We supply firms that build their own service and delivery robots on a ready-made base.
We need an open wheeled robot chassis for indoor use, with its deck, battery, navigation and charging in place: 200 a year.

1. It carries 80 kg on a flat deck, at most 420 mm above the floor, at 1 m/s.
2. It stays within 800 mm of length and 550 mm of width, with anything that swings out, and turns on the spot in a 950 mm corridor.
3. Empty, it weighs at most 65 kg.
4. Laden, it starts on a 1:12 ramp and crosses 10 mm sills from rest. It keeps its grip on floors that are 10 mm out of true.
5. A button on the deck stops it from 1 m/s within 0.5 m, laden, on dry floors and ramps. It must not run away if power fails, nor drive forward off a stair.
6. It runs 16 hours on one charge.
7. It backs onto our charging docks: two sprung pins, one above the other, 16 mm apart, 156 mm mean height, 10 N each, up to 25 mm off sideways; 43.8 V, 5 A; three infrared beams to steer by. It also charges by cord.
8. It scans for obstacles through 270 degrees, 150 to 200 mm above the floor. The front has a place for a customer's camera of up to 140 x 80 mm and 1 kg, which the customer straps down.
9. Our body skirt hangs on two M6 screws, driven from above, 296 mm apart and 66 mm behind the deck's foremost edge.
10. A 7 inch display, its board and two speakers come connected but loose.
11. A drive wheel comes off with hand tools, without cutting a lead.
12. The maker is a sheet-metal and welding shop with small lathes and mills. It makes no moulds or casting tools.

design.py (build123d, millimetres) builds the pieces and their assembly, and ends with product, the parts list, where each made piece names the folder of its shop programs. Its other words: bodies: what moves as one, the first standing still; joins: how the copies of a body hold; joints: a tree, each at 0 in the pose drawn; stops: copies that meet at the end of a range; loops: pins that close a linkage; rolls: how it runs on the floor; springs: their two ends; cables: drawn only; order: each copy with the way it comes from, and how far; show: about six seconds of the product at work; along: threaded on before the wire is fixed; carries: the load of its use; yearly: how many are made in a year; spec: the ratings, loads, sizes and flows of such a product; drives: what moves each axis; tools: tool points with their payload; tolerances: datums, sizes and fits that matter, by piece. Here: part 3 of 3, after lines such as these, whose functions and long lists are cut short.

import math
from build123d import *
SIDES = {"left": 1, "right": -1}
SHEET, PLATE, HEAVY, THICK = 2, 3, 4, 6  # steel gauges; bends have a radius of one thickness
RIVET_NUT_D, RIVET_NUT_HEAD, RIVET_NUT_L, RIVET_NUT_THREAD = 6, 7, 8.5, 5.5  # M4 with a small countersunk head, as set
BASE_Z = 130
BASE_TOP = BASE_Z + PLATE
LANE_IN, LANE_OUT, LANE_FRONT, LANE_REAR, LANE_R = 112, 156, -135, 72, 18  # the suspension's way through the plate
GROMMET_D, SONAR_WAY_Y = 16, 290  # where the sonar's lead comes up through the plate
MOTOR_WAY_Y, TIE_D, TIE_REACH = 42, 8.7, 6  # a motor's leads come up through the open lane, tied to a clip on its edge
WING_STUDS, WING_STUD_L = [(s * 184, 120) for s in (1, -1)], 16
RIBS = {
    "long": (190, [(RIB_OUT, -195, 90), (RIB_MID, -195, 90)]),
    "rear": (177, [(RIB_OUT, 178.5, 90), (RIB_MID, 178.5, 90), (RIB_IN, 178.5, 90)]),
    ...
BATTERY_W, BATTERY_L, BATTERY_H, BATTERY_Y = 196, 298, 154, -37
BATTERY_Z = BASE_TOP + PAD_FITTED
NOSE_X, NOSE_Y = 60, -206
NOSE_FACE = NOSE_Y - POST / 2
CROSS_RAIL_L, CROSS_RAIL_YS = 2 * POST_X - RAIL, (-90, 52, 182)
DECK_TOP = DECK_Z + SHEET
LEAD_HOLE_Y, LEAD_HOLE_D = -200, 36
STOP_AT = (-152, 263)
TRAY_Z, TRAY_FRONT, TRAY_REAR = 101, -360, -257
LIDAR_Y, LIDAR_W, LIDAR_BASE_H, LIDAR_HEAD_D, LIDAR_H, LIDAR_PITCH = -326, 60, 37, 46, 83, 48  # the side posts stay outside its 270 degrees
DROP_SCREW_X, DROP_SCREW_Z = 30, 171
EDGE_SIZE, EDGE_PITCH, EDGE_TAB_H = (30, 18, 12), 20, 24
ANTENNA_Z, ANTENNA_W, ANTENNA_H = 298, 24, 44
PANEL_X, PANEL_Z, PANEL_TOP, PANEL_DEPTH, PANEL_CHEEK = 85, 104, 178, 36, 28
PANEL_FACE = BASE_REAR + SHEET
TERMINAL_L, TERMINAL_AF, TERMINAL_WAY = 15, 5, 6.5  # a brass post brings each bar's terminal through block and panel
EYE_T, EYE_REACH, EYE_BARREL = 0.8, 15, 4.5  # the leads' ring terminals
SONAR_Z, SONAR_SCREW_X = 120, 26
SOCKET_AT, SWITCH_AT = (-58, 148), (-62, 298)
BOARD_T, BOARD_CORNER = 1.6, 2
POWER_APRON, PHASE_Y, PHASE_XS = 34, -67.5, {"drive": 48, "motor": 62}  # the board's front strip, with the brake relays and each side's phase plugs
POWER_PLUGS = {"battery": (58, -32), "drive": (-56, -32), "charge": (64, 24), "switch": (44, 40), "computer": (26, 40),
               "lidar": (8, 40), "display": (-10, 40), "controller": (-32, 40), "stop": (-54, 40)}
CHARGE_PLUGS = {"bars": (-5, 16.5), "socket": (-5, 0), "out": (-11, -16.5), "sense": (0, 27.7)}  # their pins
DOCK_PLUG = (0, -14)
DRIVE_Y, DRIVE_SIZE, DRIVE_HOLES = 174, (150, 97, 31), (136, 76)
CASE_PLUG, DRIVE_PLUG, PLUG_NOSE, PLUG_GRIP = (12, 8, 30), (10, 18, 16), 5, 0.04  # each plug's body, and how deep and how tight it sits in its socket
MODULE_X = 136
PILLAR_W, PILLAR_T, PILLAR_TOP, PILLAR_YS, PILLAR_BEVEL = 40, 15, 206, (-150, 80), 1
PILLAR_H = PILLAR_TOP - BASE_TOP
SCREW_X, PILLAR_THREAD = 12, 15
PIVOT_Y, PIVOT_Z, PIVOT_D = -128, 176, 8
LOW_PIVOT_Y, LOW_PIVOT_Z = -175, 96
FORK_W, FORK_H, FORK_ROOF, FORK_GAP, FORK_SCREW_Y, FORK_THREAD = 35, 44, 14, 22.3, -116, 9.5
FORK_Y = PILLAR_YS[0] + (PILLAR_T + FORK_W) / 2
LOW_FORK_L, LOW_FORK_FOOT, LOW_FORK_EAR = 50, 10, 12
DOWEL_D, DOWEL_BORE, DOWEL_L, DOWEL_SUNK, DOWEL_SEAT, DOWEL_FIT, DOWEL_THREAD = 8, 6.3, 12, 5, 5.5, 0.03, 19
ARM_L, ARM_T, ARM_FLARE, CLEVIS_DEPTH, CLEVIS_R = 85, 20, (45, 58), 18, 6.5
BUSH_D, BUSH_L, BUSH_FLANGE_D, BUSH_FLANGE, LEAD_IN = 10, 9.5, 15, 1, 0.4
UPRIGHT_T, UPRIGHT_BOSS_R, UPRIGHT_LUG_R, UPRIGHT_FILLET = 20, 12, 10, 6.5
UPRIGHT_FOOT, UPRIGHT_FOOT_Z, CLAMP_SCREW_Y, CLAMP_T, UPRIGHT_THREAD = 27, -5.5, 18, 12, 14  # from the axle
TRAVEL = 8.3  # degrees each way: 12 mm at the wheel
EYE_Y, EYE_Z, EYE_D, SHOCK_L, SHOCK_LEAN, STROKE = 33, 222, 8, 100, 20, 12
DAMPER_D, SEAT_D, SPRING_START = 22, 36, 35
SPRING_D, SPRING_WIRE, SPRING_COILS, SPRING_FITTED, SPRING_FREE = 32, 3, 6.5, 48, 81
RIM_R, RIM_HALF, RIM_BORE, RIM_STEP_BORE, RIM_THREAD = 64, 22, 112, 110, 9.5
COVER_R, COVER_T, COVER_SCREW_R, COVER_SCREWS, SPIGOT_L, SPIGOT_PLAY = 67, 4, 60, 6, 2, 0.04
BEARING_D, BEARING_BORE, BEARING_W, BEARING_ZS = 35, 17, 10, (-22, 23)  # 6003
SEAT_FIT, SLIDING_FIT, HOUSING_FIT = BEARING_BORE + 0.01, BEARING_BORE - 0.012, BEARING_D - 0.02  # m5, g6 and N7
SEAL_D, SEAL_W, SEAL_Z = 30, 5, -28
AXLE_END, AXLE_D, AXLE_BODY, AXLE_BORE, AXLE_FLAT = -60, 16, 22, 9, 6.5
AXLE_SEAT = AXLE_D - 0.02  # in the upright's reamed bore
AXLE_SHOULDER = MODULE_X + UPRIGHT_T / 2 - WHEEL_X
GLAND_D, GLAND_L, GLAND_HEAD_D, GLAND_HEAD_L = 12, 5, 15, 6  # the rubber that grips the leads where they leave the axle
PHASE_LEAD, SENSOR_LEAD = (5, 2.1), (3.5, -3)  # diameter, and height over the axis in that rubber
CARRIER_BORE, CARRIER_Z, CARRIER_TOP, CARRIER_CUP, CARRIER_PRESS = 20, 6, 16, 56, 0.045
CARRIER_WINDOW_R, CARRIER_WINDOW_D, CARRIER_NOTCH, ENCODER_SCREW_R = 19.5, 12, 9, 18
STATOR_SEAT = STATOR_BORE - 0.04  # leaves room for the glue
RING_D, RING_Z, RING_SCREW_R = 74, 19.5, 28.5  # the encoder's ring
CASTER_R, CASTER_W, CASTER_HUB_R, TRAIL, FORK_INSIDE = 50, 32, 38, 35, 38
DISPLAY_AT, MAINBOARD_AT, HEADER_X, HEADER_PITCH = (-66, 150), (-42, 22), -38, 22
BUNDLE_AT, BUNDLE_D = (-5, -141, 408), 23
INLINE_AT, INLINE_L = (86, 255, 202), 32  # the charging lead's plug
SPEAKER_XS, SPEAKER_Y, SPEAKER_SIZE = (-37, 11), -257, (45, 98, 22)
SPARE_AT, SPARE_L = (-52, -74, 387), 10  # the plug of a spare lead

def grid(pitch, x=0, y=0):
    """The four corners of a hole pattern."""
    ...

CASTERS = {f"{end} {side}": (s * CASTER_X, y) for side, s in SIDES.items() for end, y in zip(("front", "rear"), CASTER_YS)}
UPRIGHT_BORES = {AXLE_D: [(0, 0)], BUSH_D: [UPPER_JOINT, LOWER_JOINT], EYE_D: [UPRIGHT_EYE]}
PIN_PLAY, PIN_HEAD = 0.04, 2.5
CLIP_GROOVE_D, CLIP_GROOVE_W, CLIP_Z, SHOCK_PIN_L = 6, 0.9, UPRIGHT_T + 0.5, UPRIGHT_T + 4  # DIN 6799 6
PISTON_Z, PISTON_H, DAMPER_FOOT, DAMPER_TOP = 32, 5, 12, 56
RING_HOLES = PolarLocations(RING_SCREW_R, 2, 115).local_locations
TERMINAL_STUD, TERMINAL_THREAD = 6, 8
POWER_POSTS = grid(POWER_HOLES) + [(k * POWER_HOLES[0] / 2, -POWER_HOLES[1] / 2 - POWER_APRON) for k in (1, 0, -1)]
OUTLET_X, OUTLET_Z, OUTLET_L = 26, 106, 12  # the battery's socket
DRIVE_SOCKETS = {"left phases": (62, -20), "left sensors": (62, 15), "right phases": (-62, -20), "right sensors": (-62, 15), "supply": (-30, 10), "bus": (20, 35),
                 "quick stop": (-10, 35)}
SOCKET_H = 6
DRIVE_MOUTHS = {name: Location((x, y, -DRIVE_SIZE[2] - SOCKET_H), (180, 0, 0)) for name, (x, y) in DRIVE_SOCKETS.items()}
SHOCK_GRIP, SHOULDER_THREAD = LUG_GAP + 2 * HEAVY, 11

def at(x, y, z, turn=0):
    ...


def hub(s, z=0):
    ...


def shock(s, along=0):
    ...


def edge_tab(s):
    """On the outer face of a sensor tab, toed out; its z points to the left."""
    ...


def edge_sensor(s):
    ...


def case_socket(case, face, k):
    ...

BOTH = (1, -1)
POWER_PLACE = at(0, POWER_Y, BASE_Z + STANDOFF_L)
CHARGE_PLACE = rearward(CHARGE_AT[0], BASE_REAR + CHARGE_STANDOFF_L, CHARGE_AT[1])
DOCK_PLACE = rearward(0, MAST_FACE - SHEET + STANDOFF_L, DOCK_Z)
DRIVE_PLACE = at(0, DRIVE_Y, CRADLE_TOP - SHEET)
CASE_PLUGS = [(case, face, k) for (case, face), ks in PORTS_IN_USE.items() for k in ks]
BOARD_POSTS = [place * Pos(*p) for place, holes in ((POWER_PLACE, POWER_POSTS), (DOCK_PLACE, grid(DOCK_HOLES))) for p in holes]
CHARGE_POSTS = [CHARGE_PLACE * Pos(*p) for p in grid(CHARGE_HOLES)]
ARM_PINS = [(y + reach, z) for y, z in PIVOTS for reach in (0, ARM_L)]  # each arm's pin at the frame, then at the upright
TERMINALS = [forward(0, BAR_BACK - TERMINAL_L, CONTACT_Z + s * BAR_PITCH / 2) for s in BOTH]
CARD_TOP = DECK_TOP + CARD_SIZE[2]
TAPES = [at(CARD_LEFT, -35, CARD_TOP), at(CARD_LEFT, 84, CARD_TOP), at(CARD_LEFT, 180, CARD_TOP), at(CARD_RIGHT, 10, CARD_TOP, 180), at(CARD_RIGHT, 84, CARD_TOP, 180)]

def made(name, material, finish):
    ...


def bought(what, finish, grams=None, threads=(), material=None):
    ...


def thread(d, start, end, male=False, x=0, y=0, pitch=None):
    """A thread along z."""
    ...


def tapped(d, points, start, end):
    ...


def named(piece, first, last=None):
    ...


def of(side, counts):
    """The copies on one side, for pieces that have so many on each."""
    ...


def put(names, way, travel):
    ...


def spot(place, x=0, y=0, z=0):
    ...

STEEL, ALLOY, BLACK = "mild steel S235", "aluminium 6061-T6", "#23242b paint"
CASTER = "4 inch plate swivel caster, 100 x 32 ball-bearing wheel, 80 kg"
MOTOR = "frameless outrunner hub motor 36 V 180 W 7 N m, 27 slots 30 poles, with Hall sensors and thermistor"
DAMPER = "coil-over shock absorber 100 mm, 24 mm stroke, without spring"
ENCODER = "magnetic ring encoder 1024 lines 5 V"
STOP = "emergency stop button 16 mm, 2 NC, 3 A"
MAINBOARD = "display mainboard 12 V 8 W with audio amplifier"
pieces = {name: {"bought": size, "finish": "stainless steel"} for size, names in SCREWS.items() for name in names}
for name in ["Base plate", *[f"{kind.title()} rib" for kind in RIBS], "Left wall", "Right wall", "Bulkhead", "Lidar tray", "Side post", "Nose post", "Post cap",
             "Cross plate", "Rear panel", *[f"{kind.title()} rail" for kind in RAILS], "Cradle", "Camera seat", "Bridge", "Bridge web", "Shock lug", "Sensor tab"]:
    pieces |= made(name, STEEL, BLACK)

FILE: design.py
for name, material, finish in [
        ("Deck", STEEL, "#3a3b42 paint"), ("Pillar", ALLOY, "aluminium"), ("Pivot pillar", ALLOY, "aluminium"),
        ("Pivot fork", STEEL, "blackened steel"), ("Lower fork", STEEL, "blackened steel"), ("Swing arm", ALLOY, "black anodised"),
        ("Axle clamp", "steel C45", "blackened steel"), ("Stop block", STEEL, "blackened steel"), ("Bump pad", "rubber NR", "black rubber"),
        ("Wheel upright", ALLOY, "black anodised"), ("Shock pin", "steel C45", "blackened steel"),
        ("Spring", "spring steel", "zinc steel"), ("Axle", "steel C45", "blackened steel"), ("Stator carrier", "steel C45", "blackened steel"),
        ("Rim", ALLOY, "aluminium"), ("Inner cover", ALLOY, "black anodised"), ("Outer cover", ALLOY, "black anodised"),
        ("Battery pad", "foam", "black foam"), ("Contact block", "acetal (POM)", "black plastic"), ("Contact bar", "brass C360", "nickel"),
        ("Power board", "FR4", "blue plastic"), ("Charge board", "FR4", "green plastic"), ("Dock board", "FR4", "green plastic"), ("Packing card", "card", "#dcc8a4 plastic")]:
    pieces |= made(name, material, finish)
pieces |= {
    "Caster plate": bought(CASTER, "#3c4042 paint", 190, material="steel"),
    "Caster fork": bought(CASTER, "#3c4042 paint", 220, material="steel"),
    "Caster axle": bought(CASTER, "zinc steel", 31, material="steel"),
    "Caster axle washer": bought(CASTER, "zinc steel", 2, material="steel"),
    "Caster hub": bought(CASTER, "#e2e6e8 plastic", 110, material="PA6"),
    "Caster tread": bought(CASTER, "#3e3d42 plastic", 95, material="polyurethane"),
    "Pivot bush": bought("flanged plain bush 8 x 10 x 9.5, PTFE-lined bronze", "bronze", 3, material="bronze"),
    "Pivot bolt": bought("shoulder screw ISO 7379 8 x 35, M6", "stainless steel", 21, [thread(6, -FORK_W, -FORK_W - SHOULDER_THREAD, True)], "stainless steel"),
    "Ring dowel": bought("hollow ring dowel 8 x 6.3 x 12, ground", "steel", 1.8, material="steel"),
    **{name: bought("ISO7089 M4", "blackened steel") for name in ("Cradle washer", "Seat washer")},
    "Wing stud": bought(f"STUD M4x{WING_STUD_L}", BLACK),
    "Damper body": bought(DAMPER, "chrome", 75, [thread(DAMPER_D, DAMPER_FOOT, DAMPER_TOP, True, pitch=1)], "steel"),
    "Damper rod": bought(DAMPER, "chrome", 65, material="steel"),
    "Preload collar": bought("spring preload collar M22 x 1", "chrome", 15, [thread(DAMPER_D, -8, 3, pitch=1)], "aluminium"),
    "Shock bolt": bought("shoulder screw ISO 7379 8 x 30, M6", "blackened steel", 19, [thread(6, -SHOCK_GRIP, -SHOCK_GRIP - SHOULDER_THREAD, True)], "steel"),
    "Motor stator": bought(MOTOR, "#6f9a3c paint", 620, material="electrical steel"),
    "Motor winding": bought(MOTOR, "copper", 380, material="copper"),
    "Motor rotor": bought(MOTOR, "steel", 410, material="steel"),
    "Encoder board": bought(ENCODER, "green plastic", 6),
    "Encoder ring": bought(ENCODER, "dark grey plastic", 30, tapped(3, [tuple(p.position)[:2] for p in RING_HOLES], BEARING_ZS[1], RING_Z), "steel"),
    "Wave washer": {**bought("wave spring washer 17.3 x 22 x 0.3, 0.8 mm fitted, 1.8 mm free", "blackened steel", 1, material="spring steel"), "flexible": True},
    "Shaft seal": bought("radial shaft seal 17 x 30 x 5", "black rubber", 5, material="rubber NBR"),
    "Lead gland": bought("two-hole strain relief plug for a 12 mm bore, leads 5 and 3.5", "black rubber", 2, material="rubber NBR"),
    "Tyre": bought("6.5 inch airless rubber tyre 165 x 46", "#38383d rubber", 360, material="rubber NR"),
    "Battery": bought("LiFePO4 battery 38.4 V 50 Ah 1920 Wh with protection board (BMS) and thermistor", "#cfd1d3 paint", 14500),
    "Servo drive": bought("two-channel hub motor servo driver 24-48 V, 2 x 15 A, 30 A peak, CAN, quick-stop input", "black paint", 450, tapped(4, grid(DRIVE_HOLES), 0, -8), "aluminium"),
    "Computer": bought("fanless navigation computer 12 V 18 W with Wi-Fi", "black anodised", 750, material="aluminium"),
    "Motion controller": bought("motion controller with IMU 12 V 2 W, CAN", "black anodised", 200, material="aluminium"),
    "Case plug": bought("keyed signal plug with moulded boot, 12 x 8 x 30", "black plastic", 4),
    "Drive plug": bought("keyed plug for the servo driver, 10 x 18 x 16", "black plastic", 4),
    "Edge clip": bought("edge clip with cable tie, for 3 mm plate", "black plastic", 1.5, material="PA6"),
    "Rivet nut": bought("blind rivet nut M4, small countersunk head, knurled", "zinc steel", 1.2, [thread(4, RIVET_NUT_THREAD - RIVET_NUT_L, -RIVET_NUT_L)], "steel"),
    "Window edging": bought("grommet strip for 3 mm plate, 158 long", "black rubber", 2, material="rubber EPDM"),
    "Sonar": bought("ultrasonic range sensor 5 V", "white plastic", 25, tapped(3, [(SONAR_SCREW_X, 0), (-SONAR_SCREW_X, 0)], 0, 8)),
    "Charge socket": bought("GX16 charging socket, 2 pins, 7 A", "chrome", 12, [thread(16, 0, -10, True, pitch=1)]),
    "Main switch": bought("latching push switch 16 mm, 2 poles, 48 V 5 A", "chrome", 14, [thread(16, 0, -12, True, pitch=1)]),
    "Stop button": bought(STOP, "chrome", 20, [thread(16, 0, -12, True, pitch=1)]),
    "Stop button head": bought(STOP, "#b3121f plastic", 6),
    "Panel nut": bought("panel nut M16 x 1", "chrome", 3, [thread(16, 0, 3, pitch=1)], "brass"),
    "Stop button ring": bought("slotted ring nut M16 x 1, sold with the stop button and its tube key", "chrome", 4, [thread(16, 0, 5, pitch=1)], "brass"),
    "Terminal post": bought("brass hexagon spacer M3 x 15, male-female", "brass", 2.5, [thread(3, 0, -TERMINAL_STUD, True), thread(3, TERMINAL_L, TERMINAL_L - TERMINAL_THREAD)], "brass"),
    "Ring terminal": bought("insulated ring terminal M3 for 1.5 mm2", "zinc steel", 0.7, material="copper"),
    "Lidar": bought("2D lidar scanner 270 degrees 25 m, 12 V 3 W, Ethernet", "#131218 plastic", 170, tapped(3, grid((LIDAR_PITCH, LIDAR_PITCH)), 0, 7)),
    "Drop sensor": bought("infrared drop sensor 5 V", "dark grey plastic", 40, tapped(3, [(DROP_SCREW_X, 0), (-DROP_SCREW_X, 0)], 0, 8)),
    "Edge sensor": bought("time-of-flight range sensor 5 V, 2 m, 250 Hz", "black plastic", 10),
    "Antenna": bought("self-adhesive Wi-Fi antenna 2.4 / 5 GHz for metal surfaces", "black plastic", 2),
    "Antenna clip": bought("self-adhesive lead clip", "#d8403a plastic", 0.5),

    **{name: {**bought("cable tie 4 x 200", "white plastic", 1, material="PA6"), "flexible": True} for name in ("Post tie", "Bundle tie")},
    "Charging plug": bought("XT60 plug and socket, mated", "#e8c23a plastic", 7),
    "Spare plug": bought("JST PH plug, 3 pins", "white plastic", 0.3),
    "Grommet": bought("grommet for a 16 mm hole in 3 mm plate", "black rubber", 1, material="rubber EPDM"),
    "Tape": {**bought("cloth tape 18 mm", "#2a2a2e plastic", 0.2), "flexible": True},
    "Display": bought("7 inch display panel", "#dfe0e6 plastic", 140),
    "Display board": bought(MAINBOARD, "#5fa583 plastic", 80),
    "Display board sockets": bought(MAINBOARD, "#f1eee2 plastic", 15),
    "Speaker": bought("box speaker 8 ohm 5 W", "#24262e plastic", 70),
}

ABOVE, BELOW, AHEAD, BEHIND = (0, 0, 1), (0, 0, -1), (0, -1, 0), (0, 1, 0)
SHOCK_AXIS = (0, math.sin(math.radians(SHOCK_LEAN)), math.cos(math.radians(SHOCK_LEAN)))
RIB_COPIES = {kind: named(f"{kind.title()} rib", 1, 2 * len(places)) for kind, (_, places) in RIBS.items()}
POSTS = named("Side post", 1, 4) + named("Nose post", 1, 2)
WALLS = ["Left wall-1", "Right wall-1"]
TABS = named("Sensor tab", 1, 2)
POWER_SCREWS, BOARD_SCREWS = len(POWER_POSTS), len(BOARD_POSTS + CHARGE_POSTS)
CROSS_RAILS = named("Cross rail", 1, len(CROSS_RAIL_YS))
RAIL_COPIES = ["Front rail-1", "Rear rail-1", *named("Side rail", 1, 2), *CROSS_RAILS, *named("Hatch rail", 1, 2), *named("Stub rail", 1, 2)]

# All welds are MIG: stitches on ribs, walls and deck, fillets round the tubes.
welds = [("Base plate-1", name) for name in [*sum(RIB_COPIES.values(), []), *WALLS, *named("Bulkhead", 1, 2), *POSTS, "Lidar tray-1", "Rear panel-1", *TABS]]
welds += [(wall, bulkhead) for wall in WALLS for bulkhead in named("Bulkhead", 1, 2)]
welds += list(zip(POSTS, named("Post cap", 1, 6))) + [(post, "Cross plate-1") for post in POSTS[4:]]
welds += [("Deck-1", rail) for rail in RAIL_COPIES] + [("Front rail-1", rail) for rail in named("Stub rail", 1, 2)]
welds += [(side, rail) for side in named("Side rail", 1, 2) for rail in ["Front rail-1", "Rear rail-1", *CROSS_RAILS]]
welds += [(cross, rail) for cross in CROSS_RAILS[1:] for rail in named("Hatch rail", 1, 2)]
joins = [[*pair, "weld"] for pair in welds]
clinched = {"Base plate-1": named("Shell stud", 1, 2) + named("Wing stud", 1, 2) + named("Standoff", 1, POWER_SCREWS),
            "Rear panel-1": named("Standoff", POWER_SCREWS + 1, len(BOARD_POSTS)) + named("Short standoff", 1, 4),
            "Cradle-1": named("Case stud", 1, 8), "Left wall-1": named("Clinch nut", 1, 2), "Right wall-1": named("Clinch nut", 3, 4)}
joins += [[sheet, name, "press"] for sheet, names in clinched.items() for name in names]  # self-clinching: the sheet flows into an undercut
joins += [[f"Nose post-{k // 2 + 1}", nut, "crimp"] for k, nut in enumerate(named("Rivet nut", 1, 4))]  # set with a pulling tool
joins += [[pad, "Base plate-1" if k < 2 else "Cradle-1", "glue"] for k, pad in enumerate(named("Battery pad", 1, 4))]
joins += [[f"Antenna-{k}", f"Nose post-{k}", "glue"] for k in (1, 2)] + [[clip, "Antenna-2", "glue"] for clip in named("Antenna clip", 1, 2)]
joins += [[f"{case}-1", f"Case plug-{n}", "press"] for n, (case, _, _) in enumerate(CASE_PLUGS, 1)]  # pushed in by hand, and gripped by their contacts
joins += [["Servo drive-1", plug, "press"] for plug in named("Drive plug", 1, len(DRIVE_SOCKETS))]
joins += [["Base plate-1", clip, "clamp"] for clip in named("Edge clip", 1, 2)]
joins += [["Post tie-1", "Side post-2", "tie"], ["Post tie-2", "Side post-4", "tie"]]
joins += [[name, "Packing card-1", "glue"] for name in ["Display-1", "Display board-1", *named("Tape", 1, len(TAPES))]]  # held by adhesive tape
joins += [[name, "Deck-1", "rests"] for name in ["Packing card-1", *named("Speaker", 1, 2)]]  # loose, until the customer builds them into a body


def with_inserts(sheet, way):
    """A sheet gets its self-clinching parts under the press, before it is welded."""
    return {"group": sheet, "steps": [{"put": [sheet]}, put(clinched[sheet], way, 15)]}


order = [
    with_inserts("Left wall-1", BELOW), with_inserts("Right wall-1", BELOW), with_inserts("Rear panel-1", AHEAD),
    {"put": ["Base plate-1"]}, put(clinched["Base plate-1"], BELOW, 15), put("Lidar tray-1", BELOW, 40), put(TABS, BELOW, 40),
    put(POSTS, ABOVE, 30), put(named("Post cap", 1, 6), ABOVE, 20), put("Cross plate-1", AHEAD, 20),
    *[put(f"@{wall}", ABOVE, 100) for wall in WALLS], put(named("Bulkhead", 1, 2), ABOVE, 100), put("@Rear panel-1", BEHIND, 60),
    *[put(RIB_COPIES[kind], ABOVE, 20) for kind in ("caster", "pillar", "long", "rear", "cross", "short")],
    # The four dowel holes are reamed in one jig, and the frame is powder-coated with its threads, these holes and the pillars' seats masked.
    put(named("Rivet nut", 1, 4), AHEAD, 15), put("Window edging-1", (-1, 0, 0), 10), put("Window edging-2", (1, 0, 0), 10), put("Grommet-1", ABOVE, 10),
    *[put(of(side, counts), Plane(edge_tab(s)).z_dir * s, 25) for side, s in SIDES.items() for counts in ({"Edge sensor": 1}, {"Edge sensor screw with thread lock": 2})],
]
bodies, joints, loops, stops, springs, drives = {"frame": []}, [], [], [], [], []
wheels = [[f"{side} wheel", f"Tyre-{k}"] for k, side in enumerate(SIDES, 1)]

for k, (corner, (x, y)) in enumerate(CASTERS.items(), 1):
    fork, wheel = [f"Caster fork-{k}", f"Caster axle-{k}", *named("Caster axle washer", 2 * k - 1, 2 * k)], [f"Caster hub-{k}", f"Caster tread-{k}"]
    bodies[f"{corner} fork"], bodies[f"{corner} caster"] = fork, wheel
    joints += [{"name": f"{corner} swivel", "type": "hinge", "on": "frame", "moves": f"{corner} fork", "at": [x, y, BASE_Z], "axis": ABOVE},
               {"name": f"{corner} caster", "type": "hinge", "on": f"{corner} fork", "moves": f"{corner} caster", "at": [x, y - TRAIL, CASTER_R], "axis": [1, 0, 0]}]
    wheels.append([f"{corner} caster", f"Caster tread-{k}"])
    order.append(put([f"Caster plate-{k}", *fork, *wheel], BELOW, 30))
order += [{"put": [f"Caster nut-{k + 1}" for k in range(16) if k % 4 // 2 == half], "path": [[s * 20, 0, 0], [0, 0, -130]]} for half, s in enumerate(BOTH)]
order += [put(named("Caster washer", 1, 16), ABOVE, 240), put(named("Caster screw", 1, 16), ABOVE, 250)]

for k, (side, s) in enumerate(SIDES.items(), 1):
    out, into = (s, 0, 0), (-s, 0, 0)
    inner, outer = 2 * k - 1, 2 * k
    upright, arms, bolts, nuts, bushes = f"Wheel upright-{k}", *(of(side, {piece: n}) for piece, n in (("Swing arm", 2), ("Pivot bolt", 4), ("Pivot nut", 4), ("Pivot bush", 8)))
    bushed = {arms[0]: bushes[:2], arms[1]: bushes[4:6], upright: bushes[2:4] + bushes[6:]}
    pins = [[s * MODULE_X, y, z] for y, z in ARM_PINS]
    bodies[f"{side} upper arm"], bodies[f"{side} lower arm"] = ([arm, *bushed[arm], bolts[pin], nuts[pin]] for arm, pin in zip(arms, (1, 3)))
    bodies[f"{side} upright"] = [upright, *bushed[upright], *of(side, {
        "Shock pin": 1, "Shock pin clip": 1, "Axle clamp": 1, "Clamp screw with thread lock": 2, "Axle": 1, "Lead gland": 1, "Stator carrier": 1, "Motor stator": 1,
        "Motor winding": 1, "Encoder board": 1, "Encoder screw with thread lock": 2, "Bearing inner ring": 2, "Wave washer": 1})]
    bodies[f"{side} wheel"] = of(side, {"Rim": 1, "Motor rotor": 1, "Tyre": 1, "Inner cover": 1, "Outer cover": 1, "Encoder ring": 1, "Bearing outer ring": 2,
                                        "Shaft seal": 1, "Ring screw with thread lock": 2, "Outer cover screw with thread lock": 6, "Inner cover screw with thread lock": 6})
    bodies[f"{side} shock"], bodies[f"{side} rod"] = [f"Damper body-{k}", f"Preload collar-{k}"], [f"Damper rod-{k}", f"Spring-{k}"]
    joints += [
        {"name": f"{side} suspension", "type": "hinge", "on": "frame", "moves": f"{side} upper arm", "at": pins[0], "axis": [1, 0, 0], "range": [-TRAVEL, TRAVEL],
         "holds_by": "load"},
        {"name": f"{side} upright", "type": "hinge", "on": f"{side} upper arm", "moves": f"{side} upright", "at": pins[1], "axis": [1, 0, 0], "range": [-TRAVEL, TRAVEL]},
        {"name": f"{side} lower arm", "type": "hinge", "on": "frame", "moves": f"{side} lower arm", "at": pins[2], "axis": [1, 0, 0], "range": [-TRAVEL, TRAVEL]},
        {"name": f"{side} wheel", "type": "hinge", "on": f"{side} upright", "moves": f"{side} wheel", "at": spot(hub(s)), "axis": [1, 0, 0]},
        {"name": f"{side} shock eye", "type": "hinge", "on": f"{side} upright", "moves": f"{side} shock", "at": spot(shock(s)), "axis": [1, 0, 0]},
        {"name": f"{side} shock stroke", "type": "slide", "on": f"{side} shock", "moves": f"{side} rod", "at": spot(shock(s, DAMPER_TOP)), "axis": SHOCK_AXIS, "range": [-STROKE, STROKE]}]
    loops += [{"between": [f"{side} lower arm", f"{side} upright"], "at": pins[3], "axis": [1, 0, 0]},
              {"between": [f"{side} rod", "frame"], "at": spot(shock(s, SHOCK_L)), "axis": [1, 0, 0]}]
    stops += [{"joint": f"{side} suspension", "at": TRAVEL, "between": [arms[0], f"Bump pad-{k}"]},
              {"joint": f"{side} suspension", "at": -TRAVEL, "between": [f"Damper rod-{k}", f"Damper body-{k}"]}]
    springs.append({"copy": f"Spring-{k}", "from": [f"{side} shock", spot(shock(s, SPRING_START))], "to": [f"{side} rod", spot(shock(s, SPRING_START + SPRING_FITTED))]})
    drives.append({"joint": f"{side} wheel", "by": [f"Motor stator-{k}", f"Motor rotor-{k}"], "rated": 7, "peak": 18, "speed": 695, "brake": False})  # limited to 695 deg/s, which is 1 m/s
    joins += [[f"Bridge-{k}", name, "weld"] for name in of(side, {"Shock lug": 2, "Bridge web": 1})]  # the web's seam runs along both feet, on top
    joins += [[piece, bush, "press"] for piece, names in bushed.items() for bush in names] + [[f"Pivot pillar-{k}", dowel, "press"] for dowel in of(side, {"Ring dowel": 2})]
    joins += [[f"Stop block-{k}", f"Bump pad-{k}", "glue"], [f"Axle-{k}", f"Stator carrier-{k}", "press"], [f"Stator carrier-{k}", f"Motor stator-{k}", "glue"],
              [f"Rim-{k}", f"Motor rotor-{k}", "glue"], [f"Rim-{k}", f"Tyre-{k}", "glue"], [f"Axle-{k}", f"Lead gland-{k}", "glue"],
              [f"Inner cover-{k}", f"Shaft seal-{k}", "press"], [f"Axle-{k}", f"Bearing inner ring-{inner}", "press"],
              [f"Inner cover-{k}", f"Bearing outer ring-{inner}", "press"], [f"Outer cover-{k}", f"Bearing outer ring-{outer}", "press"]]
    order += [
        {"group": f"{side} rim", "steps": [{"put": [f"Rim-{k}"]}, put(f"Motor rotor-{k}", into, 45), put(f"Tyre-{k}", out, 50)]},
        {"group": f"{side} inner cover", "steps": [{"put": [f"Inner cover-{k}"]}, put([f"Bearing inner ring-{inner}", f"Bearing outer ring-{inner}"], out, 15)]},
        {"group": f"{side} outer cover", "steps": [{"put": [f"Outer cover-{k}"]}, put([f"Bearing inner ring-{outer}", f"Bearing outer ring-{outer}"], into, 20),
                                                   put(f"Encoder ring-{k}", into, 15), put(of(side, {"Ring screw with thread lock": 2}), out, 20)]},
        {"group": f"{side} motor", "steps": [
            {"put": [f"Axle-{k}"]}, put(f"Stator carrier-{k}", out, 50), put([f"Motor stator-{k}", f"Motor winding-{k}"], into, 80),
            put(f"Encoder board-{k}", out, 25), put(of(side, {"Encoder screw with thread lock": 2}), out, 25), put(f"@{side} inner cover", into, 50), put(f"Shaft seal-{k}", into, 35),
            put(f"@{side} rim", out, 60), put(of(side, {"Inner cover screw with thread lock": 6}), into, 20), put(f"Wave washer-{k}", out, 15),
            put(f"@{side} outer cover", out, 20), put(of(side, {"Outer cover screw with thread lock": 6}), out, 20), put(f"Lead gland-{k}", into, 15)]},
        *[{"group": piece, "steps": [{"put": [piece]}, put(names[::2], (1, 0, 0), 15), put(names[1::2], (-1, 0, 0), 15)]} for piece, names in bushed.items()],
        {"group": f"{side} shock", "steps": [{"put": [f"Damper body-{k}", f"Damper rod-{k}"]}, put(f"Spring-{k}", [-v for v in SHOCK_AXIS], 95),
                                             put(f"Preload collar-{k}", [-v for v in SHOCK_AXIS], 50)]},
        {"group": f"{side} pivot pillar", "steps": [{"put": [f"Pivot pillar-{k}"]}, put(of(side, {"Ring dowel": 2}), BELOW, 15)]},
        {"group": f"{side} suspension", "steps": [
            {"put": [f"Bridge-{k}"]}, put(of(side, {"Shock lug": 2}), BELOW, 40), put(f"Bridge web-{k}", into, 15), put(f"@{side} pivot pillar", BELOW, 30),
            put(f"Pivot fork-{k}", BELOW, 30), put(f"Fork screw with thread lock-{k}", BEHIND, 50), put([f"Pillar-{k}", f"Stop block-{k}"], BELOW, 30), put(f"Bump pad-{k}", BELOW, 30),
            put(of(side, {"Bridge washer": 8}), ABOVE, 10), put(of(side, {"Bridge screw with thread lock": 4, "Hanger screw with thread lock": 4}), ABOVE, 20),
            put(f"@{side} shock", BELOW, 50), put(f"Shock bolt-{k}", out, 50), put(f"Shock nut-{k}", into, 15),
            put(f"@{arms[0]}", BELOW, 50), put(bolts[0], out, 55), put(nuts[0], into, 15), put(f"@{upright}", BELOW, 80), put(bolts[1], out, 55), put(nuts[1], into, 15),
            put(f"Shock pin-{k}", out, 30), put(f"Shock pin clip-{k}", BELOW, 15),
            put(f"@{side} motor", out, 60), put(f"Axle clamp-{k}", BELOW, 20), put(of(side, {"Clamp screw with thread lock": 2}), BELOW, 20)]},
        put(f"@{side} suspension", ABOVE, 360), put(f"Lower fork-{k}", BELOW, 20),
        put(of(side, {"Lower fork screw with thread lock": 2, "Pillar screw with thread lock": 2}), BELOW, 35),
        put(f"@{arms[1]}", BELOW, 50), put(bolts[2:], out, 55), put(nuts[2:], into, 15), {"put": [f"Edge clip-{k}"], "path": [[s * 8, 0, 0], [0, 0, -BASE_Z]]}]

order += [
    {"group": "contacts", "steps": [{"put": ["Contact block-1"]}, put(named("Contact bar", 1, 2), BEHIND, 15),
                                    put(named("Bar screw with thread lock", 1, 4) + named("Terminal post", 1, 2), AHEAD, 15),
                                    put(named("Ring terminal", 1, 2), AHEAD, 10), put(named("Terminal screw with thread lock", 1, 2), AHEAD, 15)]},
    put(["@contacts"], BEHIND, 20), put(named("Block screw", 1, 4), BEHIND, 25),
    put("Sonar-1", BEHIND, 20), put(named("Sonar screw", 1, 2), AHEAD, 15),
    put("Charge socket-1", BEHIND, 20), {"put": ["Panel nut-1"], "path": [[0, -60, 0], [0, 0, 220]]},
    put("Main switch-1", ABOVE, 25), {"put": ["Panel nut-2"], "path": [[0, 0, -17], [0, -45, 0], [0, 0, 220]]},
    put("Power board-1", ABOVE, 110), put(named("Board screw with thread lock", 1, POWER_SCREWS), ABOVE, 15),
    put(["Charge board-1", "Dock board-1"], BEHIND, 20), put(named("Board screw with thread lock", POWER_SCREWS + 1, BOARD_SCREWS), BEHIND, 15),
    put("Drop sensor-1", ABOVE, 100), put(named("Drop sensor screw", 1, 2), AHEAD, 15), put("Lidar-1", ABOVE, 40), put(named("Lidar screw", 1, 4), BELOW, 15),
    put("Camera seat-1", AHEAD, 20), put(named("Seat washer", 1, 4), AHEAD, 10), put(named("Seat screw with thread lock", 1, 4), AHEAD, 15),
    put(named("Antenna", 1, 2), AHEAD, 10), put(named("Antenna clip", 1, 2), AHEAD, 10),
    put(named("Battery pad", 1, 2), ABOVE, 100), put("Battery-1", ABOVE, 220),
    {"group": "cradle", "steps": [{"put": ["Cradle-1"]}, put(clinched["Cradle-1"], BELOW, 15), put(named("Battery pad", 3, 4), BELOW, 80),
                                  put("Servo drive-1", BELOW, 80), put(named("Drive screw with thread lock", 1, 4), ABOVE, 15),
                                  put(["Computer-1", "Motion controller-1"], ABOVE, 20), put(named("Case nut", 1, 8), ABOVE, 40),
                                  put(named("Drive plug", 1, len(DRIVE_SOCKETS)), BELOW, 40)]},
    put("@cradle", ABOVE, 130), put(named("Cradle washer", 1, 4), ABOVE, 10), put(named("Cradle screw with thread lock", 1, 4), ABOVE, 15),
    *[{"put": [f"Case plug-{n}" for n, port in enumerate(CASE_PLUGS, 1) if port[1] == face], "path": [[0, face * 10, 0], [0, 0, 60]]} for face in BOTH],
    {"put": named("Post tie", 1, 2), "in_place": "tied"},
    {"group": "top frame", "steps": [{"put": ["Deck-1"]}, put(named("Side rail", 1, 2), BELOW, 30), put(RAIL_COPIES[:2] + CROSS_RAILS, BELOW, 30),
                                     put(RAIL_COPIES[-4:], BELOW, 30), put(["Stop button-1", "Stop button head-1"], ABOVE, 40), put("Stop button ring-1", BELOW, 35)]},
    put("@top frame", ABOVE, 30), put(named("Top screw with thread lock", 1, 6), ABOVE, 45),
    put(["Packing card-1", *named("Speaker", 1, 2)], ABOVE, 30), put("Display-1", ABOVE, 20), put(["Display board-1", "Display board sockets-1"], ABOVE, 20),
    put(named("Tape", 1, len(TAPES)), ABOVE, 20), put("Charging plug-1", BEHIND, 100), put("Spare plug-1", ABOVE, 20), {"put": ["Bundle tie-1"], "in_place": "tied"},
]


def lead(d, *points, finish="black rubber"):
    """A cable through points on the frame; a point that moves names its body, and an end gives its direction."""
    return {"d": d, "finish": finish, "through": [list(p) if isinstance(p[0], str) else ["frame", list(p)] for p in points]}


def end(point, way, body="frame"):
    return body, list(point), list(way)


def power_plug(name, way=ABOVE):
    return end(spot(POWER_PLACE, *POWER_PLUGS[name], BOARD_T), way)


def charge_plug(name, way=(-1, 0, 0)):
    """The charge board's plugs enter from its edges, so their leads lie along the panel."""
    return end(spot(CHARGE_PLACE, *CHARGE_PLUGS[name], BOARD_T + 1), way)


def phase_plug(s, name, way):
    return end(spot(POWER_PLACE, s * PHASE_XS[name], PHASE_Y, BOARD_T), way)


def drive_socket(name, way=ABOVE):
    """The tail of the plug in this socket."""
    return end(spot(DRIVE_PLACE * DRIVE_MOUTHS[name], z=DRIVE_PLUG[2]), way)


def port(case, face, k, leaving=False):
    """The tail of the plug in socket k at the front (-1) or rear (1) of the computer or the controller."""
    socket = case_socket({"computer": "Computer", "controller": "Motion controller"}[case], face, k)
    return end(spot(socket, z=CASE_PLUG[2]), (0, face if leaving else -face, 0))


def motor_leads(side):
    """Phases and sensor wires: out through the hollow axle and its gland, in a slack loop under the plate, up through the open lane, and in through the wall's window.
    A wheel comes off with its plugs on: the leads drop out of the upright's open foot, and the plugs pass the 13 mm between wall and pillar."""
    s, (phase_d, phase_y), (sensor_d, sensor_y) = SIDES[side], PHASE_LEAD, SENSOR_LEAD
    inside = lambda y, z, way: end(spot(hub(s), 0, y, z), way, f"{side} upright")
    into, out = (-s, 0, 0), lambda *points: [(s * x, y, z) for x, y, z in points]
    gland = lambda y: [inside(y, AXLE_END + z, into) for z in (GLAND_L, -GLAND_HEAD_L)]
    tie = lambda y: [end((s * (LANE_IN + TIE_REACH), MOTOR_WAY_Y + y, z), ABOVE) for z in (BASE_Z - 3, BASE_TOP + 2)]
    return [lead(phase_d, inside(28.5, 2, BELOW), inside(17.5, 2, BELOW), inside(1.8, -14, into), *gland(phase_y), *out((98, 7, 85), (94, 24, 89), (104, 38, 99), (115, 40, 113)), *tie(-1.8),
                 *out((115, 47, 152), (110, 66, 161), (109.5, 90, 164), (109, 114, 170), (101, 132, 177), (82, 137, 179), (66, 137, 167)), phase_plug(s, "motor", BELOW)),
            lead(phase_d, phase_plug(s, "drive", ABOVE), *out((52, 141, 190)), drive_socket(f"{side} phases")),
            lead(sensor_d, inside(-CARRIER_WINDOW_R, CARRIER_TOP, into), inside(-CARRIER_WINDOW_R, 10, into), inside(-2.6, -14, into), *gland(sensor_y),
                 *out((95, 8, 79), (91, 28, 83), (103, 44, 95), (115, 45, 112)), *tie(2.6),
                 *out((115, 51, 147), (110, 68, 153), (109.5, 90, 154), (111, 122, 157), (105, 146, 166), (88, 168, 183), (66, 186, 216)), drive_socket(f"{side} sensors"))]


def edge_lead(s, k, *points):
    """From an edge sensor through the cross plate's arch, up the nose post and along the cradle to the controller's socket k."""
    way = [(66, -235, 120), (42, -232, 119), (33, -221, 121), (36, -211, 134), (41, -208, 160), (41, -205, 280), (41, -194, 302), (52, -178, 307),
           (86, -168, 307), (101, -140, 309), (101, -50, 311), *points]
    back = edge_sensor(s) * Pos(EDGE_SIZE[0] / 2, 0)
    return lead(2.5, end(back.position, Plane(back).x_dir), (s * 79, -244, 121), *[(s * x, y, z) for x, y, z in way], port("controller", -1, k))


def header(k):
    """A header of the display board, counted from the front."""
    return end((MAINBOARD_AT[0] + HEADER_X, MAINBOARD_AT[1] + (k - 1.5) * HEADER_PITCH, CARD_TOP + BOARD_T + 3), BELOW)


def tied(x, z):
    """A strand's place in the tie of the bundle on the deck."""
    return BUNDLE_AT[0] + x, BUNDLE_AT[1], BUNDLE_AT[2] + z


BAR_TERMINALS = [spot(place, EYE_REACH, 0, EYE_BARREL / 2) for place in TERMINALS]
SPEAKER_ENDS = [(x, SPEAKER_Y + SPEAKER_SIZE[1] / 2, DECK_TOP + 16) for x in SPEAKER_XS]
LIDAR_GLANDS = [(s * 12, LIDAR_Y + LIDAR_W / 2 + SOCKET_H, TRAY_Z + PLATE + 24) for s in BOTH]
STOP_TERMINALS = [(STOP_AT[0] + s * 3, STOP_AT[1], DECK_TOP - 32) for s in BOTH]
SWITCH_TERMINALS = [(SWITCH_AT[0] + s * 3, SWITCH_AT[1], PANEL_TOP - 18) for s in BOTH]

# Supply rails, each with its return beside it:
#   38.4 V, 20 A at peak: battery > XT60 > 30 A fuse > DC relay > XT60 > servo drive > three phases a side, back to the power board > MR30 >
#       two brake relays > MR30 > motor (7 A rated, 18 A peak).
#       A 22 ohm resistor charges the drive first, and the relay can't close until less than 3 V is left across it. The controller reads the
#       drive's voltage back, and so finds a stuck contact. A diode across the contact leads braking current back to the battery.
#   38.4 V, 2 A: after the fuse > 5 A fuse > main switch > two 12 V converters on the power board.
#   12 V, 3 A: computer (18 W).  12 V, 3 A: lidar (3 W), display board (8 W, drives both speakers), controller (2 W), five relay coils (2 W).
#   5 V, 0.5 A from the controller: sonar, drop sensor, two edge sensors, dock board.  5 V from the drive: Hall sensors, thermistor and encoder of each motor.
#   43.8 V, 5 A charge: socket, or bars through an ideal diode > 7 A fuse on the charge board > second ideal diode and 10 A fuse on the power board > battery.
#       Bars, socket and charge board are dead without a charger. Two sense wires tell the controller "docked" and "charging", and it keeps the
#       drive off while the charger's cord is in.
# The stop button's first contact is wired to the drive's quick-stop input, so the motors brake without the controller (1.8 m/s2, 0.6 s). Its second
# opens the feed of relay and precharge; a capacitor holds the relay in for about a second, and then the drive is cut. The controller then
# withdraws its enable until it is reset. The main switch's second pole tells the controller its state. There are no friction brakes and no fans.
# Whenever the drive has under 23 V (stop button, main switch, a fuse, the battery's protection), the brake relays drop and short each motor's
# phases: 330 N for each m/s. Laden, that ends 1 m/s in 0.4 m, and lets it creep down a 1:12 ramp at 0.25 m/s. It is parked on 1 degree at most.
# No two sockets of a board take the same plug, but for the lidar's and the display's, which are both 12 V, and left and right phases, whose leads don't reach across.
cables = [
    lead(8, end((OUTLET_X, BATTERY_Y + BATTERY_L / 2 + OUTLET_L, BATTERY_Z + OUTLET_Z), BEHIND), (32, 154, 232), (50, 170, 192), power_plug("battery", BELOW), finish="red rubber"),
    lead(8, power_plug("drive"), (-43, 178, 194), drive_socket("supply"), finish="red rubber"),
    *motor_leads("left"), *motor_leads("right"),
    # stop button and main switch
    lead(3, end(STOP_TERMINALS[0], BELOW), (-135, 262, 290), (-75, 252, 225), power_plug("stop", BELOW)),
    lead(3, end(STOP_TERMINALS[1], BELOW), (-140, 256, 300), (-92, 244, 256), (-48, 226, 226), (-18, 212, 224), drive_socket("quick stop")),
    lead(3, end(SWITCH_TERMINALS[0], BELOW), (-52, 284, 146), (-22, 266, 160), (20, 260, 188), (41, 247, 175), power_plug("switch", BELOW), finish="red rubber"),
    lead(3, end(SWITCH_TERMINALS[1], BELOW), (-76, 278, 147), (-125, 258, 152), (-156, 226, 154), (-178, 212, 178), (-172, 196, 222), (-150, 150, 280), (-120, 100, 312),
         (-82, 76, 316), (-52, 84, 314), port("controller", -1, 0)),
    # charging
    *[lead(3, end(start, (1, 0, 0)), (34, 304, start[2]), (60, 284, start[2]), (90, 282, start[2]), (106, 304, z), (102, 324, z), charge_plug("bars"), finish=colour)
      for start, z, colour in zip(BAR_TERMINALS, (160, 154), ("red rubber", "black rubber"))],
    lead(4, end((SOCKET_AT[0], PANEL_FACE - 13, SOCKET_AT[1]), AHEAD), (-42, 280, 142), (20, 270, 140), (70, 272, 142), (104, 284, 141), (113, 308, 140), (103, 325, 140), charge_plug("socket")),
    lead(4, charge_plug("out", (1, 0, 0)), (104, 327, 125), (119, 324, 142), (114, 308, 176), (94, 290, 198), end(spot(at(*INLINE_AT), y=INLINE_L / 2), AHEAD)),
    lead(4, end(spot(at(*INLINE_AT), y=-INLINE_L / 2), AHEAD), (80, 223, 194), (68, 224, 172), power_plug("charge", BELOW)),
    lead(2.5, charge_plug("sense", ABOVE), (63, 322, 192), (62, 296, 206), (58, 278, 244), (50, 272, 292), (46, 260, 310), port("controller", 1, 5)),
    # controller, its sensors and the computer
    lead(4, power_plug("controller"), (-32, 254, 220), (-30, 272, 280), (-28, 264, 307), port("controller", 1, 1)),
    lead(3, drive_socket("bus", BELOW), (19, 220, 228), (14, 246, 236), (11, 270, 284), (9, 262, 309), port("controller", 1, 3)),
    lead(3, end((0, PANEL_FACE, SONAR_Z), AHEAD), end((0, 303, SONAR_Z), AHEAD), end((0, SONAR_WAY_Y, BASE_TOP), ABOVE), (-2, 276, 162), (-8, 270, 240), (-9, 272, 290), (-9, 261, 310),
         port("controller", 1, 2)),
    lead(3, end(spot(DOCK_PLACE, *DOCK_PLUG, BOARD_T), BEHIND), (16, 312, 198), (40, 304, 200), (75, 272, 194), (140, 240, 172), (168, 212, 186), (160, 196, 240), (125, 172, 305),
         (102, 120, 337), (62, 80, 331), (33, 84, 317), port("controller", -1, 4)),
    lead(3, end((-20, NOSE_FACE + 10, DROP_SCREW_Z + 21), ABOVE), (-22, -206, 280), (-50, -180, 318), (-96, -140, 320), (-96, -40, 318), (-80, 36, 318), (-36, 74, 315), port("controller", -1, 1)),
    edge_lead(1, 5, (90, 30, 304), (54, 76, 305)), edge_lead(-1, 2, (82, 28, 305), (22, 68, 306)),
    lead(4, port("controller", -1, 3, True), port("computer", 1, 3)),
    lead(4, power_plug("computer"), (36, 246, 235), (60, 250, 290), (76, 222, 320), (84, 130, 318), (78, 76, 317), (52, 60, 315), port("computer", 1, 5)),
    # lidar: supply, with its spare length coiled, and Ethernet
    lead(4, power_plug("lidar"), (-6, 242, 235), (-48, 248, 290), (-80, 215, 322), (-98, 110, 326), (-102, -120, 328), (-98, -210, 326), (-90, -214, 282), (-88, -216, 236), (-80, -234, 206), (-50, -246, 180),
         (-26, -244, 160), (-8, -246, 124), (18, -246, 116), (26, -244, 138), (0, -240, 146), (-34, -240, 132), (-40, -244, 110), (-12, -250, 110), (8, -260, 122), end(LIDAR_GLANDS[1], AHEAD)),
    lead(5, end(LIDAR_GLANDS[0], BEHIND), (28, -262, 136), (40, -256, 168), (32, -244, 200), (14, -228, 217), (2, -212, 238), (-6, -207, 284), (-9, -190, 311),
         port("computer", -1, 2)),
    *[lead(1.2, end((s * NOSE_X, NOSE_FACE - 1, ANTENNA_Z - 20), AHEAD), (s * 52, -230, 270), (s * 30, -230, 262), (s * 20, -222, 292), (s * 26, -190, 313), port("computer", -1, k))
      for s, k in ((1, 4), (-1, 1))],
    # up through the deck to the display board, and on to the speakers and the display
    lead(4.5, power_plug("display"), (-8, 252, 200), (24, 262, 246), (74, 256, 288), (96, 205, 320), (110, 60, 324), (140, -110, 330), (150, -185, 314), (136, -232, 296), (102, -258, 274), (70, -258, 300),
         (25, -228, 328), (6, -200, 352), end((5, LEAD_HOLE_Y + 5, DECK_TOP), ABOVE), (5, -176, 394), tied(3, -3), (0, -110, 415), (-4, -82, 409), (-14, -80, 394), (-20, -110, 392), tied(-4, -9),
         (2, -168, 386), (22, -192, 386), (38, -186, 396), (26, -162, 406), tied(9, 1), (-6, -90, 420), (-22, -30, 414), (-50, 12, 410), (-74, 30, 403), header(2)),
    lead(5, port("computer", -1, 5, True), (53, -173, 315), (74, -183, 315), (98, -202, 304), (104, -246, 286), (76, -244, 318), (20, -230, 338), (-4, -204, 354), end((-5, LEAD_HOLE_Y + 5, DECK_TOP), ABOVE),
         (-8, -176, 396), tied(-3, -2), (-12, -100, 407), (-20, -64, 400), (-34, -62, 390), (-36, -100, 392), tied(-9, -3), (-12, -176, 406), (2, -198, 402), (19, -190, 403), (14, -164, 411),
         tied(2, 4), (-20, -90, 413), (-42, -40, 409), (-72, -16, 403), header(0)),
    lead(3, end(SPEAKER_ENDS[0], BEHIND), (-28, -180, 400), tied(-7, 4), (-18, -112, 428), (-25, -80, 444), (-30, -60, 426), (-40, -30, 404), (-70, 6, 400), header(1)),
    lead(3, end(SPEAKER_ENDS[1], BEHIND), (10, -178, 408), tied(6, 8), (14, -98, 434), (20, -84, 456), (20, -52, 466), (18, -12, 446), (-10, 20, 408), (-62, 50, 400), header(3)),
    lead(3, port("computer", -1, 3, True), (8, -178, 318), (3, -198, 336), end((0, LEAD_HOLE_Y - 5, DECK_TOP - 12), ABOVE), (1, -198, 381), (2, -180, 391), tied(5, -8), (-12, -84, 400), (-22, -36, 402), (-40, -28, 399),
         (-50, -50, 391), end(spot(at(*SPARE_AT), y=SPARE_L / 2), AHEAD)),  # spare, for the microphone of the customer's body
    # each speaker's red core joins its sheathed lead in the tie
    *[lead(1.5, end((x + 4, y, z), BEHIND), (x / 2 - 2, -180, 410), end(tied(*strand), BEHIND), finish="red rubber") for (x, y, z), strand in zip(SPEAKER_ENDS, ((-4, 10), (2, 10.5)))],
    lead(2.5, (154, -184, 310), (150, -186, 318), (146, -185, 313), (152, -183, 307), (162, -160, 240), (172, -134, 170), finish="white plastic"),
    lead(2.5, end((MAINBOARD_AT[0] + 62, MAINBOARD_AT[1] - 40, CARD_TOP + BOARD_T), ABOVE), (42, -22, 410), (50, -14, 446), (50, 20, 467), (50, 66, 467), (50, 102, 440), (46, 104, 404),
         (30, 120, 390), end((DISPLAY_AT[0] + 80, DISPLAY_AT[1] - 20, CARD_TOP + 4), (-1, 1, -1))),
    lead(2, end((MAINBOARD_AT[0] + 30, MAINBOARD_AT[1] + 42, CARD_TOP + BOARD_T), ABOVE), (-12, 80, 393), end((-12, DISPLAY_AT[1] - 50, CARD_TOP + 4), BELOW), finish="#d9a93a plastic"),
]


def fit(d, z, size, x=0, y=0, **words):
    """A bore or seat along z."""
    return {"at": [x + d / 2, y, z], "size": size, **words}


def level(band, *points):
    return [{"at": list(point), "place": band} for point in points]

def drawing(datums, *features):
    return {"general": "ISO 2768-mK", "datums": [list(point) for point in datums], "features": list(features)}


def pin_bore(x, y, z):
    """A fork's bore along x, parallel to the faces that seat."""
    return {"at": [x, y + PIVOT_D / 2, z], "size": "H7", "position": 0.05}


CLAMP_Z, EAR_X, DOWEL_Y = AXLE_SHOULDER - UPRIGHT_T / 2, (FORK_W + FORK_GAP) / 4, PILLAR_YS[0] - LOW_PIVOT_Y
INNER_SEAT, OUTER_SEAT = (z + BEARING_W / 2 for z in BEARING_ZS)
tolerances = {
    "Axle": drawing([(SEAT_FIT / 2, 0, INNER_SEAT), (SLIDING_FIT / 2, 0, OUTER_SEAT)],
                    fit(SEAT_FIT, INNER_SEAT, "js5", ra=0.4), fit(CARRIER_BORE + CARRIER_PRESS, CARRIER_TOP, "js5", ra=0.4), fit(SLIDING_FIT, OUTER_SEAT, "js6", ra=0.4),
                    fit(AXLE_SEAT, CLAMP_Z, "h7", position=0.05), fit(GLAND_D, AXLE_END + GLAND_L / 2, "H10"), *level(0.05, (0, -AXLE_FLAT, CLAMP_Z))),
    "Stator carrier": drawing([(CARRIER_BORE / 2 + 0.8, 0, CARRIER_Z), (CARRIER_BORE / 2, 0, (CARRIER_Z + CARRIER_TOP) / 2)],
                              fit(CARRIER_BORE, (CARRIER_Z + CARRIER_TOP) / 2, "JS6", ra=0.8), fit(STATOR_SEAT, 0, "h7", position=0.04)),
    "Rim": drawing([(RIM_R - 2, 0, -RIM_HALF), (RIM_BORE / 2, 0, 0)],
                   fit(RIM_BORE, 0, "H7"), fit(RIM_STEP_BORE, RIM_HALF - SPIGOT_L, "H7", position=0.04), fit(2 * RIM_R, 0, "h9"), *level(0.05, (RIM_R - 2, 0, RIM_HALF))),
    "Inner cover": drawing([(RIM_R, 0, -RIM_HALF), (HOUSING_FIT / 2, 0, INNER_SEAT)],  # JS7 on this size is N7 on the bearing's 35
                           fit(HOUSING_FIT, INNER_SEAT, "JS7", ra=0.8), fit(RIM_BORE - SPIGOT_PLAY, SPIGOT_L / 2 - RIM_HALF, "h7", position=0.04),
                           fit(SEAL_D, SEAL_Z + SEAL_W / 2, "H8", position=0.05), *level(0.05, (SEAL_D / 2 + 1, 0, BEARING_ZS[0]))),
    "Outer cover": drawing([(RIM_R, 0, RIM_HALF), (HOUSING_FIT / 2, 0, OUTER_SEAT)],
                           fit(HOUSING_FIT, OUTER_SEAT, "JS7", ra=0.8), fit(RIM_STEP_BORE - SPIGOT_PLAY, RIM_HALF - SPIGOT_L / 2, "h7", position=0.04),
                           fit(RING_D, (RIM_HALF + BEARING_ZS[1]) / 2, "H9"), *level(0.05, (SEAL_D / 2 + 1, 0, BEARING_ZS[1] + BEARING_W))),
    "Wheel upright": drawing([(-UPRIGHT_FOOT, UPRIGHT_BOSS_R, UPRIGHT_T / 2), (AXLE_D / 2, 0, 0)],
                             *[fit(d, UPRIGHT_T / 2 - 2, "H7", *centre, position=0.05) for d, centres in UPRIGHT_BORES.items() for centre in centres],
                             *level(0.05, (-UPRIGHT_FOOT, UPRIGHT_BOSS_R, -UPRIGHT_T / 2))),
    "Swing arm": drawing([(ARM_T, 0, ARM_T / 2), (BUSH_D / 2, 0, 0)], fit(BUSH_D, 0, "H7"), fit(PIVOT_D, EAR_X, "H7", ARM_L, position=0.05),
                         *level(0.05, (ARM_T, 0, -ARM_T / 2), *[(ARM_L, PIVOT_D, s * FORK_GAP / 2) for s in BOTH])),
    "Pivot fork": drawing([(0, 0, 0), (EAR_X, -FORK_W / 2, -FORK_ROOF)], pin_bore(EAR_X, PIVOT_Y - FORK_Y, PIVOT_Z - PILLAR_TOP),
                          *level(0.05, *[(s * FORK_GAP / 2, PIVOT_D, 1 - FORK_H) for s in BOTH])),
    "Lower fork": drawing([(0, 0, 0), ((DOWEL_D + DOWEL_FIT) / 2 - SCREW_X, DOWEL_Y, -DOWEL_SUNK / 2)], pin_bore(EAR_X, 0, LOW_PIVOT_Z - BASE_Z),
                          *[fit(DOWEL_D + DOWEL_FIT, -DOWEL_SUNK / 2, "H7", s * SCREW_X, DOWEL_Y, position=0.02) for s in BOTH],
                          *level(0.05, *[(s * FORK_GAP / 2, 0, -2 * LOW_FORK_FOOT) for s in BOTH])),
    "Pivot pillar": drawing([(0, 0, 0), (0, PILLAR_T / 2, PILLAR_H / 2)],
                            *[fit(DOWEL_D - DOWEL_FIT, DOWEL_SUNK / 2, "H7", s * SCREW_X, position=0.02) for s in BOTH], *level(0.05, (0, 0, PILLAR_H))),
    "Shock pin": drawing([(EYE_D / 2 + 1, 0, 0)], fit(EYE_D - PIN_PLAY, UPRIGHT_T / 2, "h8"), *level(0.05, (CLIP_GROOVE_D / 2 + 0.5, 0, CLIP_Z))),
}

product = {
    "name": "Open wheeled robot chassis, differential drive",
    "yearly": 200,
    "pieces": pieces, "bodies": bodies, "joins": joins, "joints": joints, "loops": loops, "stops": stops, "springs": springs, "drives": drives,
    "cables": cables, "order": order,
    "tolerances": tolerances,
    "rolls": {"along": AHEAD, "wheels": wheels},
    "tools": [{"on": "Deck-1", "at": [0, 0, DECK_TOP], "payload_kg": 80}],
    "carries": [{"on": ["Deck-1"], "newtons": 785}],
    "show": [{"move": {"roll": -400}, "seconds": 1.8}, {"move": {f"{corner} swivel": 180 for corner in CASTERS}, "seconds": 0.8}, {"move": {"roll": 200}, "seconds": 2.2},
             *[{"move": {f"{side} suspension": angle for side in SIDES}, "seconds": 0.6} for angle in (7, 0)]],
    "spec": {"size": [480, 704, None], "grams": 50000, "volts": 38.4, "watts": 110, "run_hours": 16, "use": "indoor"},
}
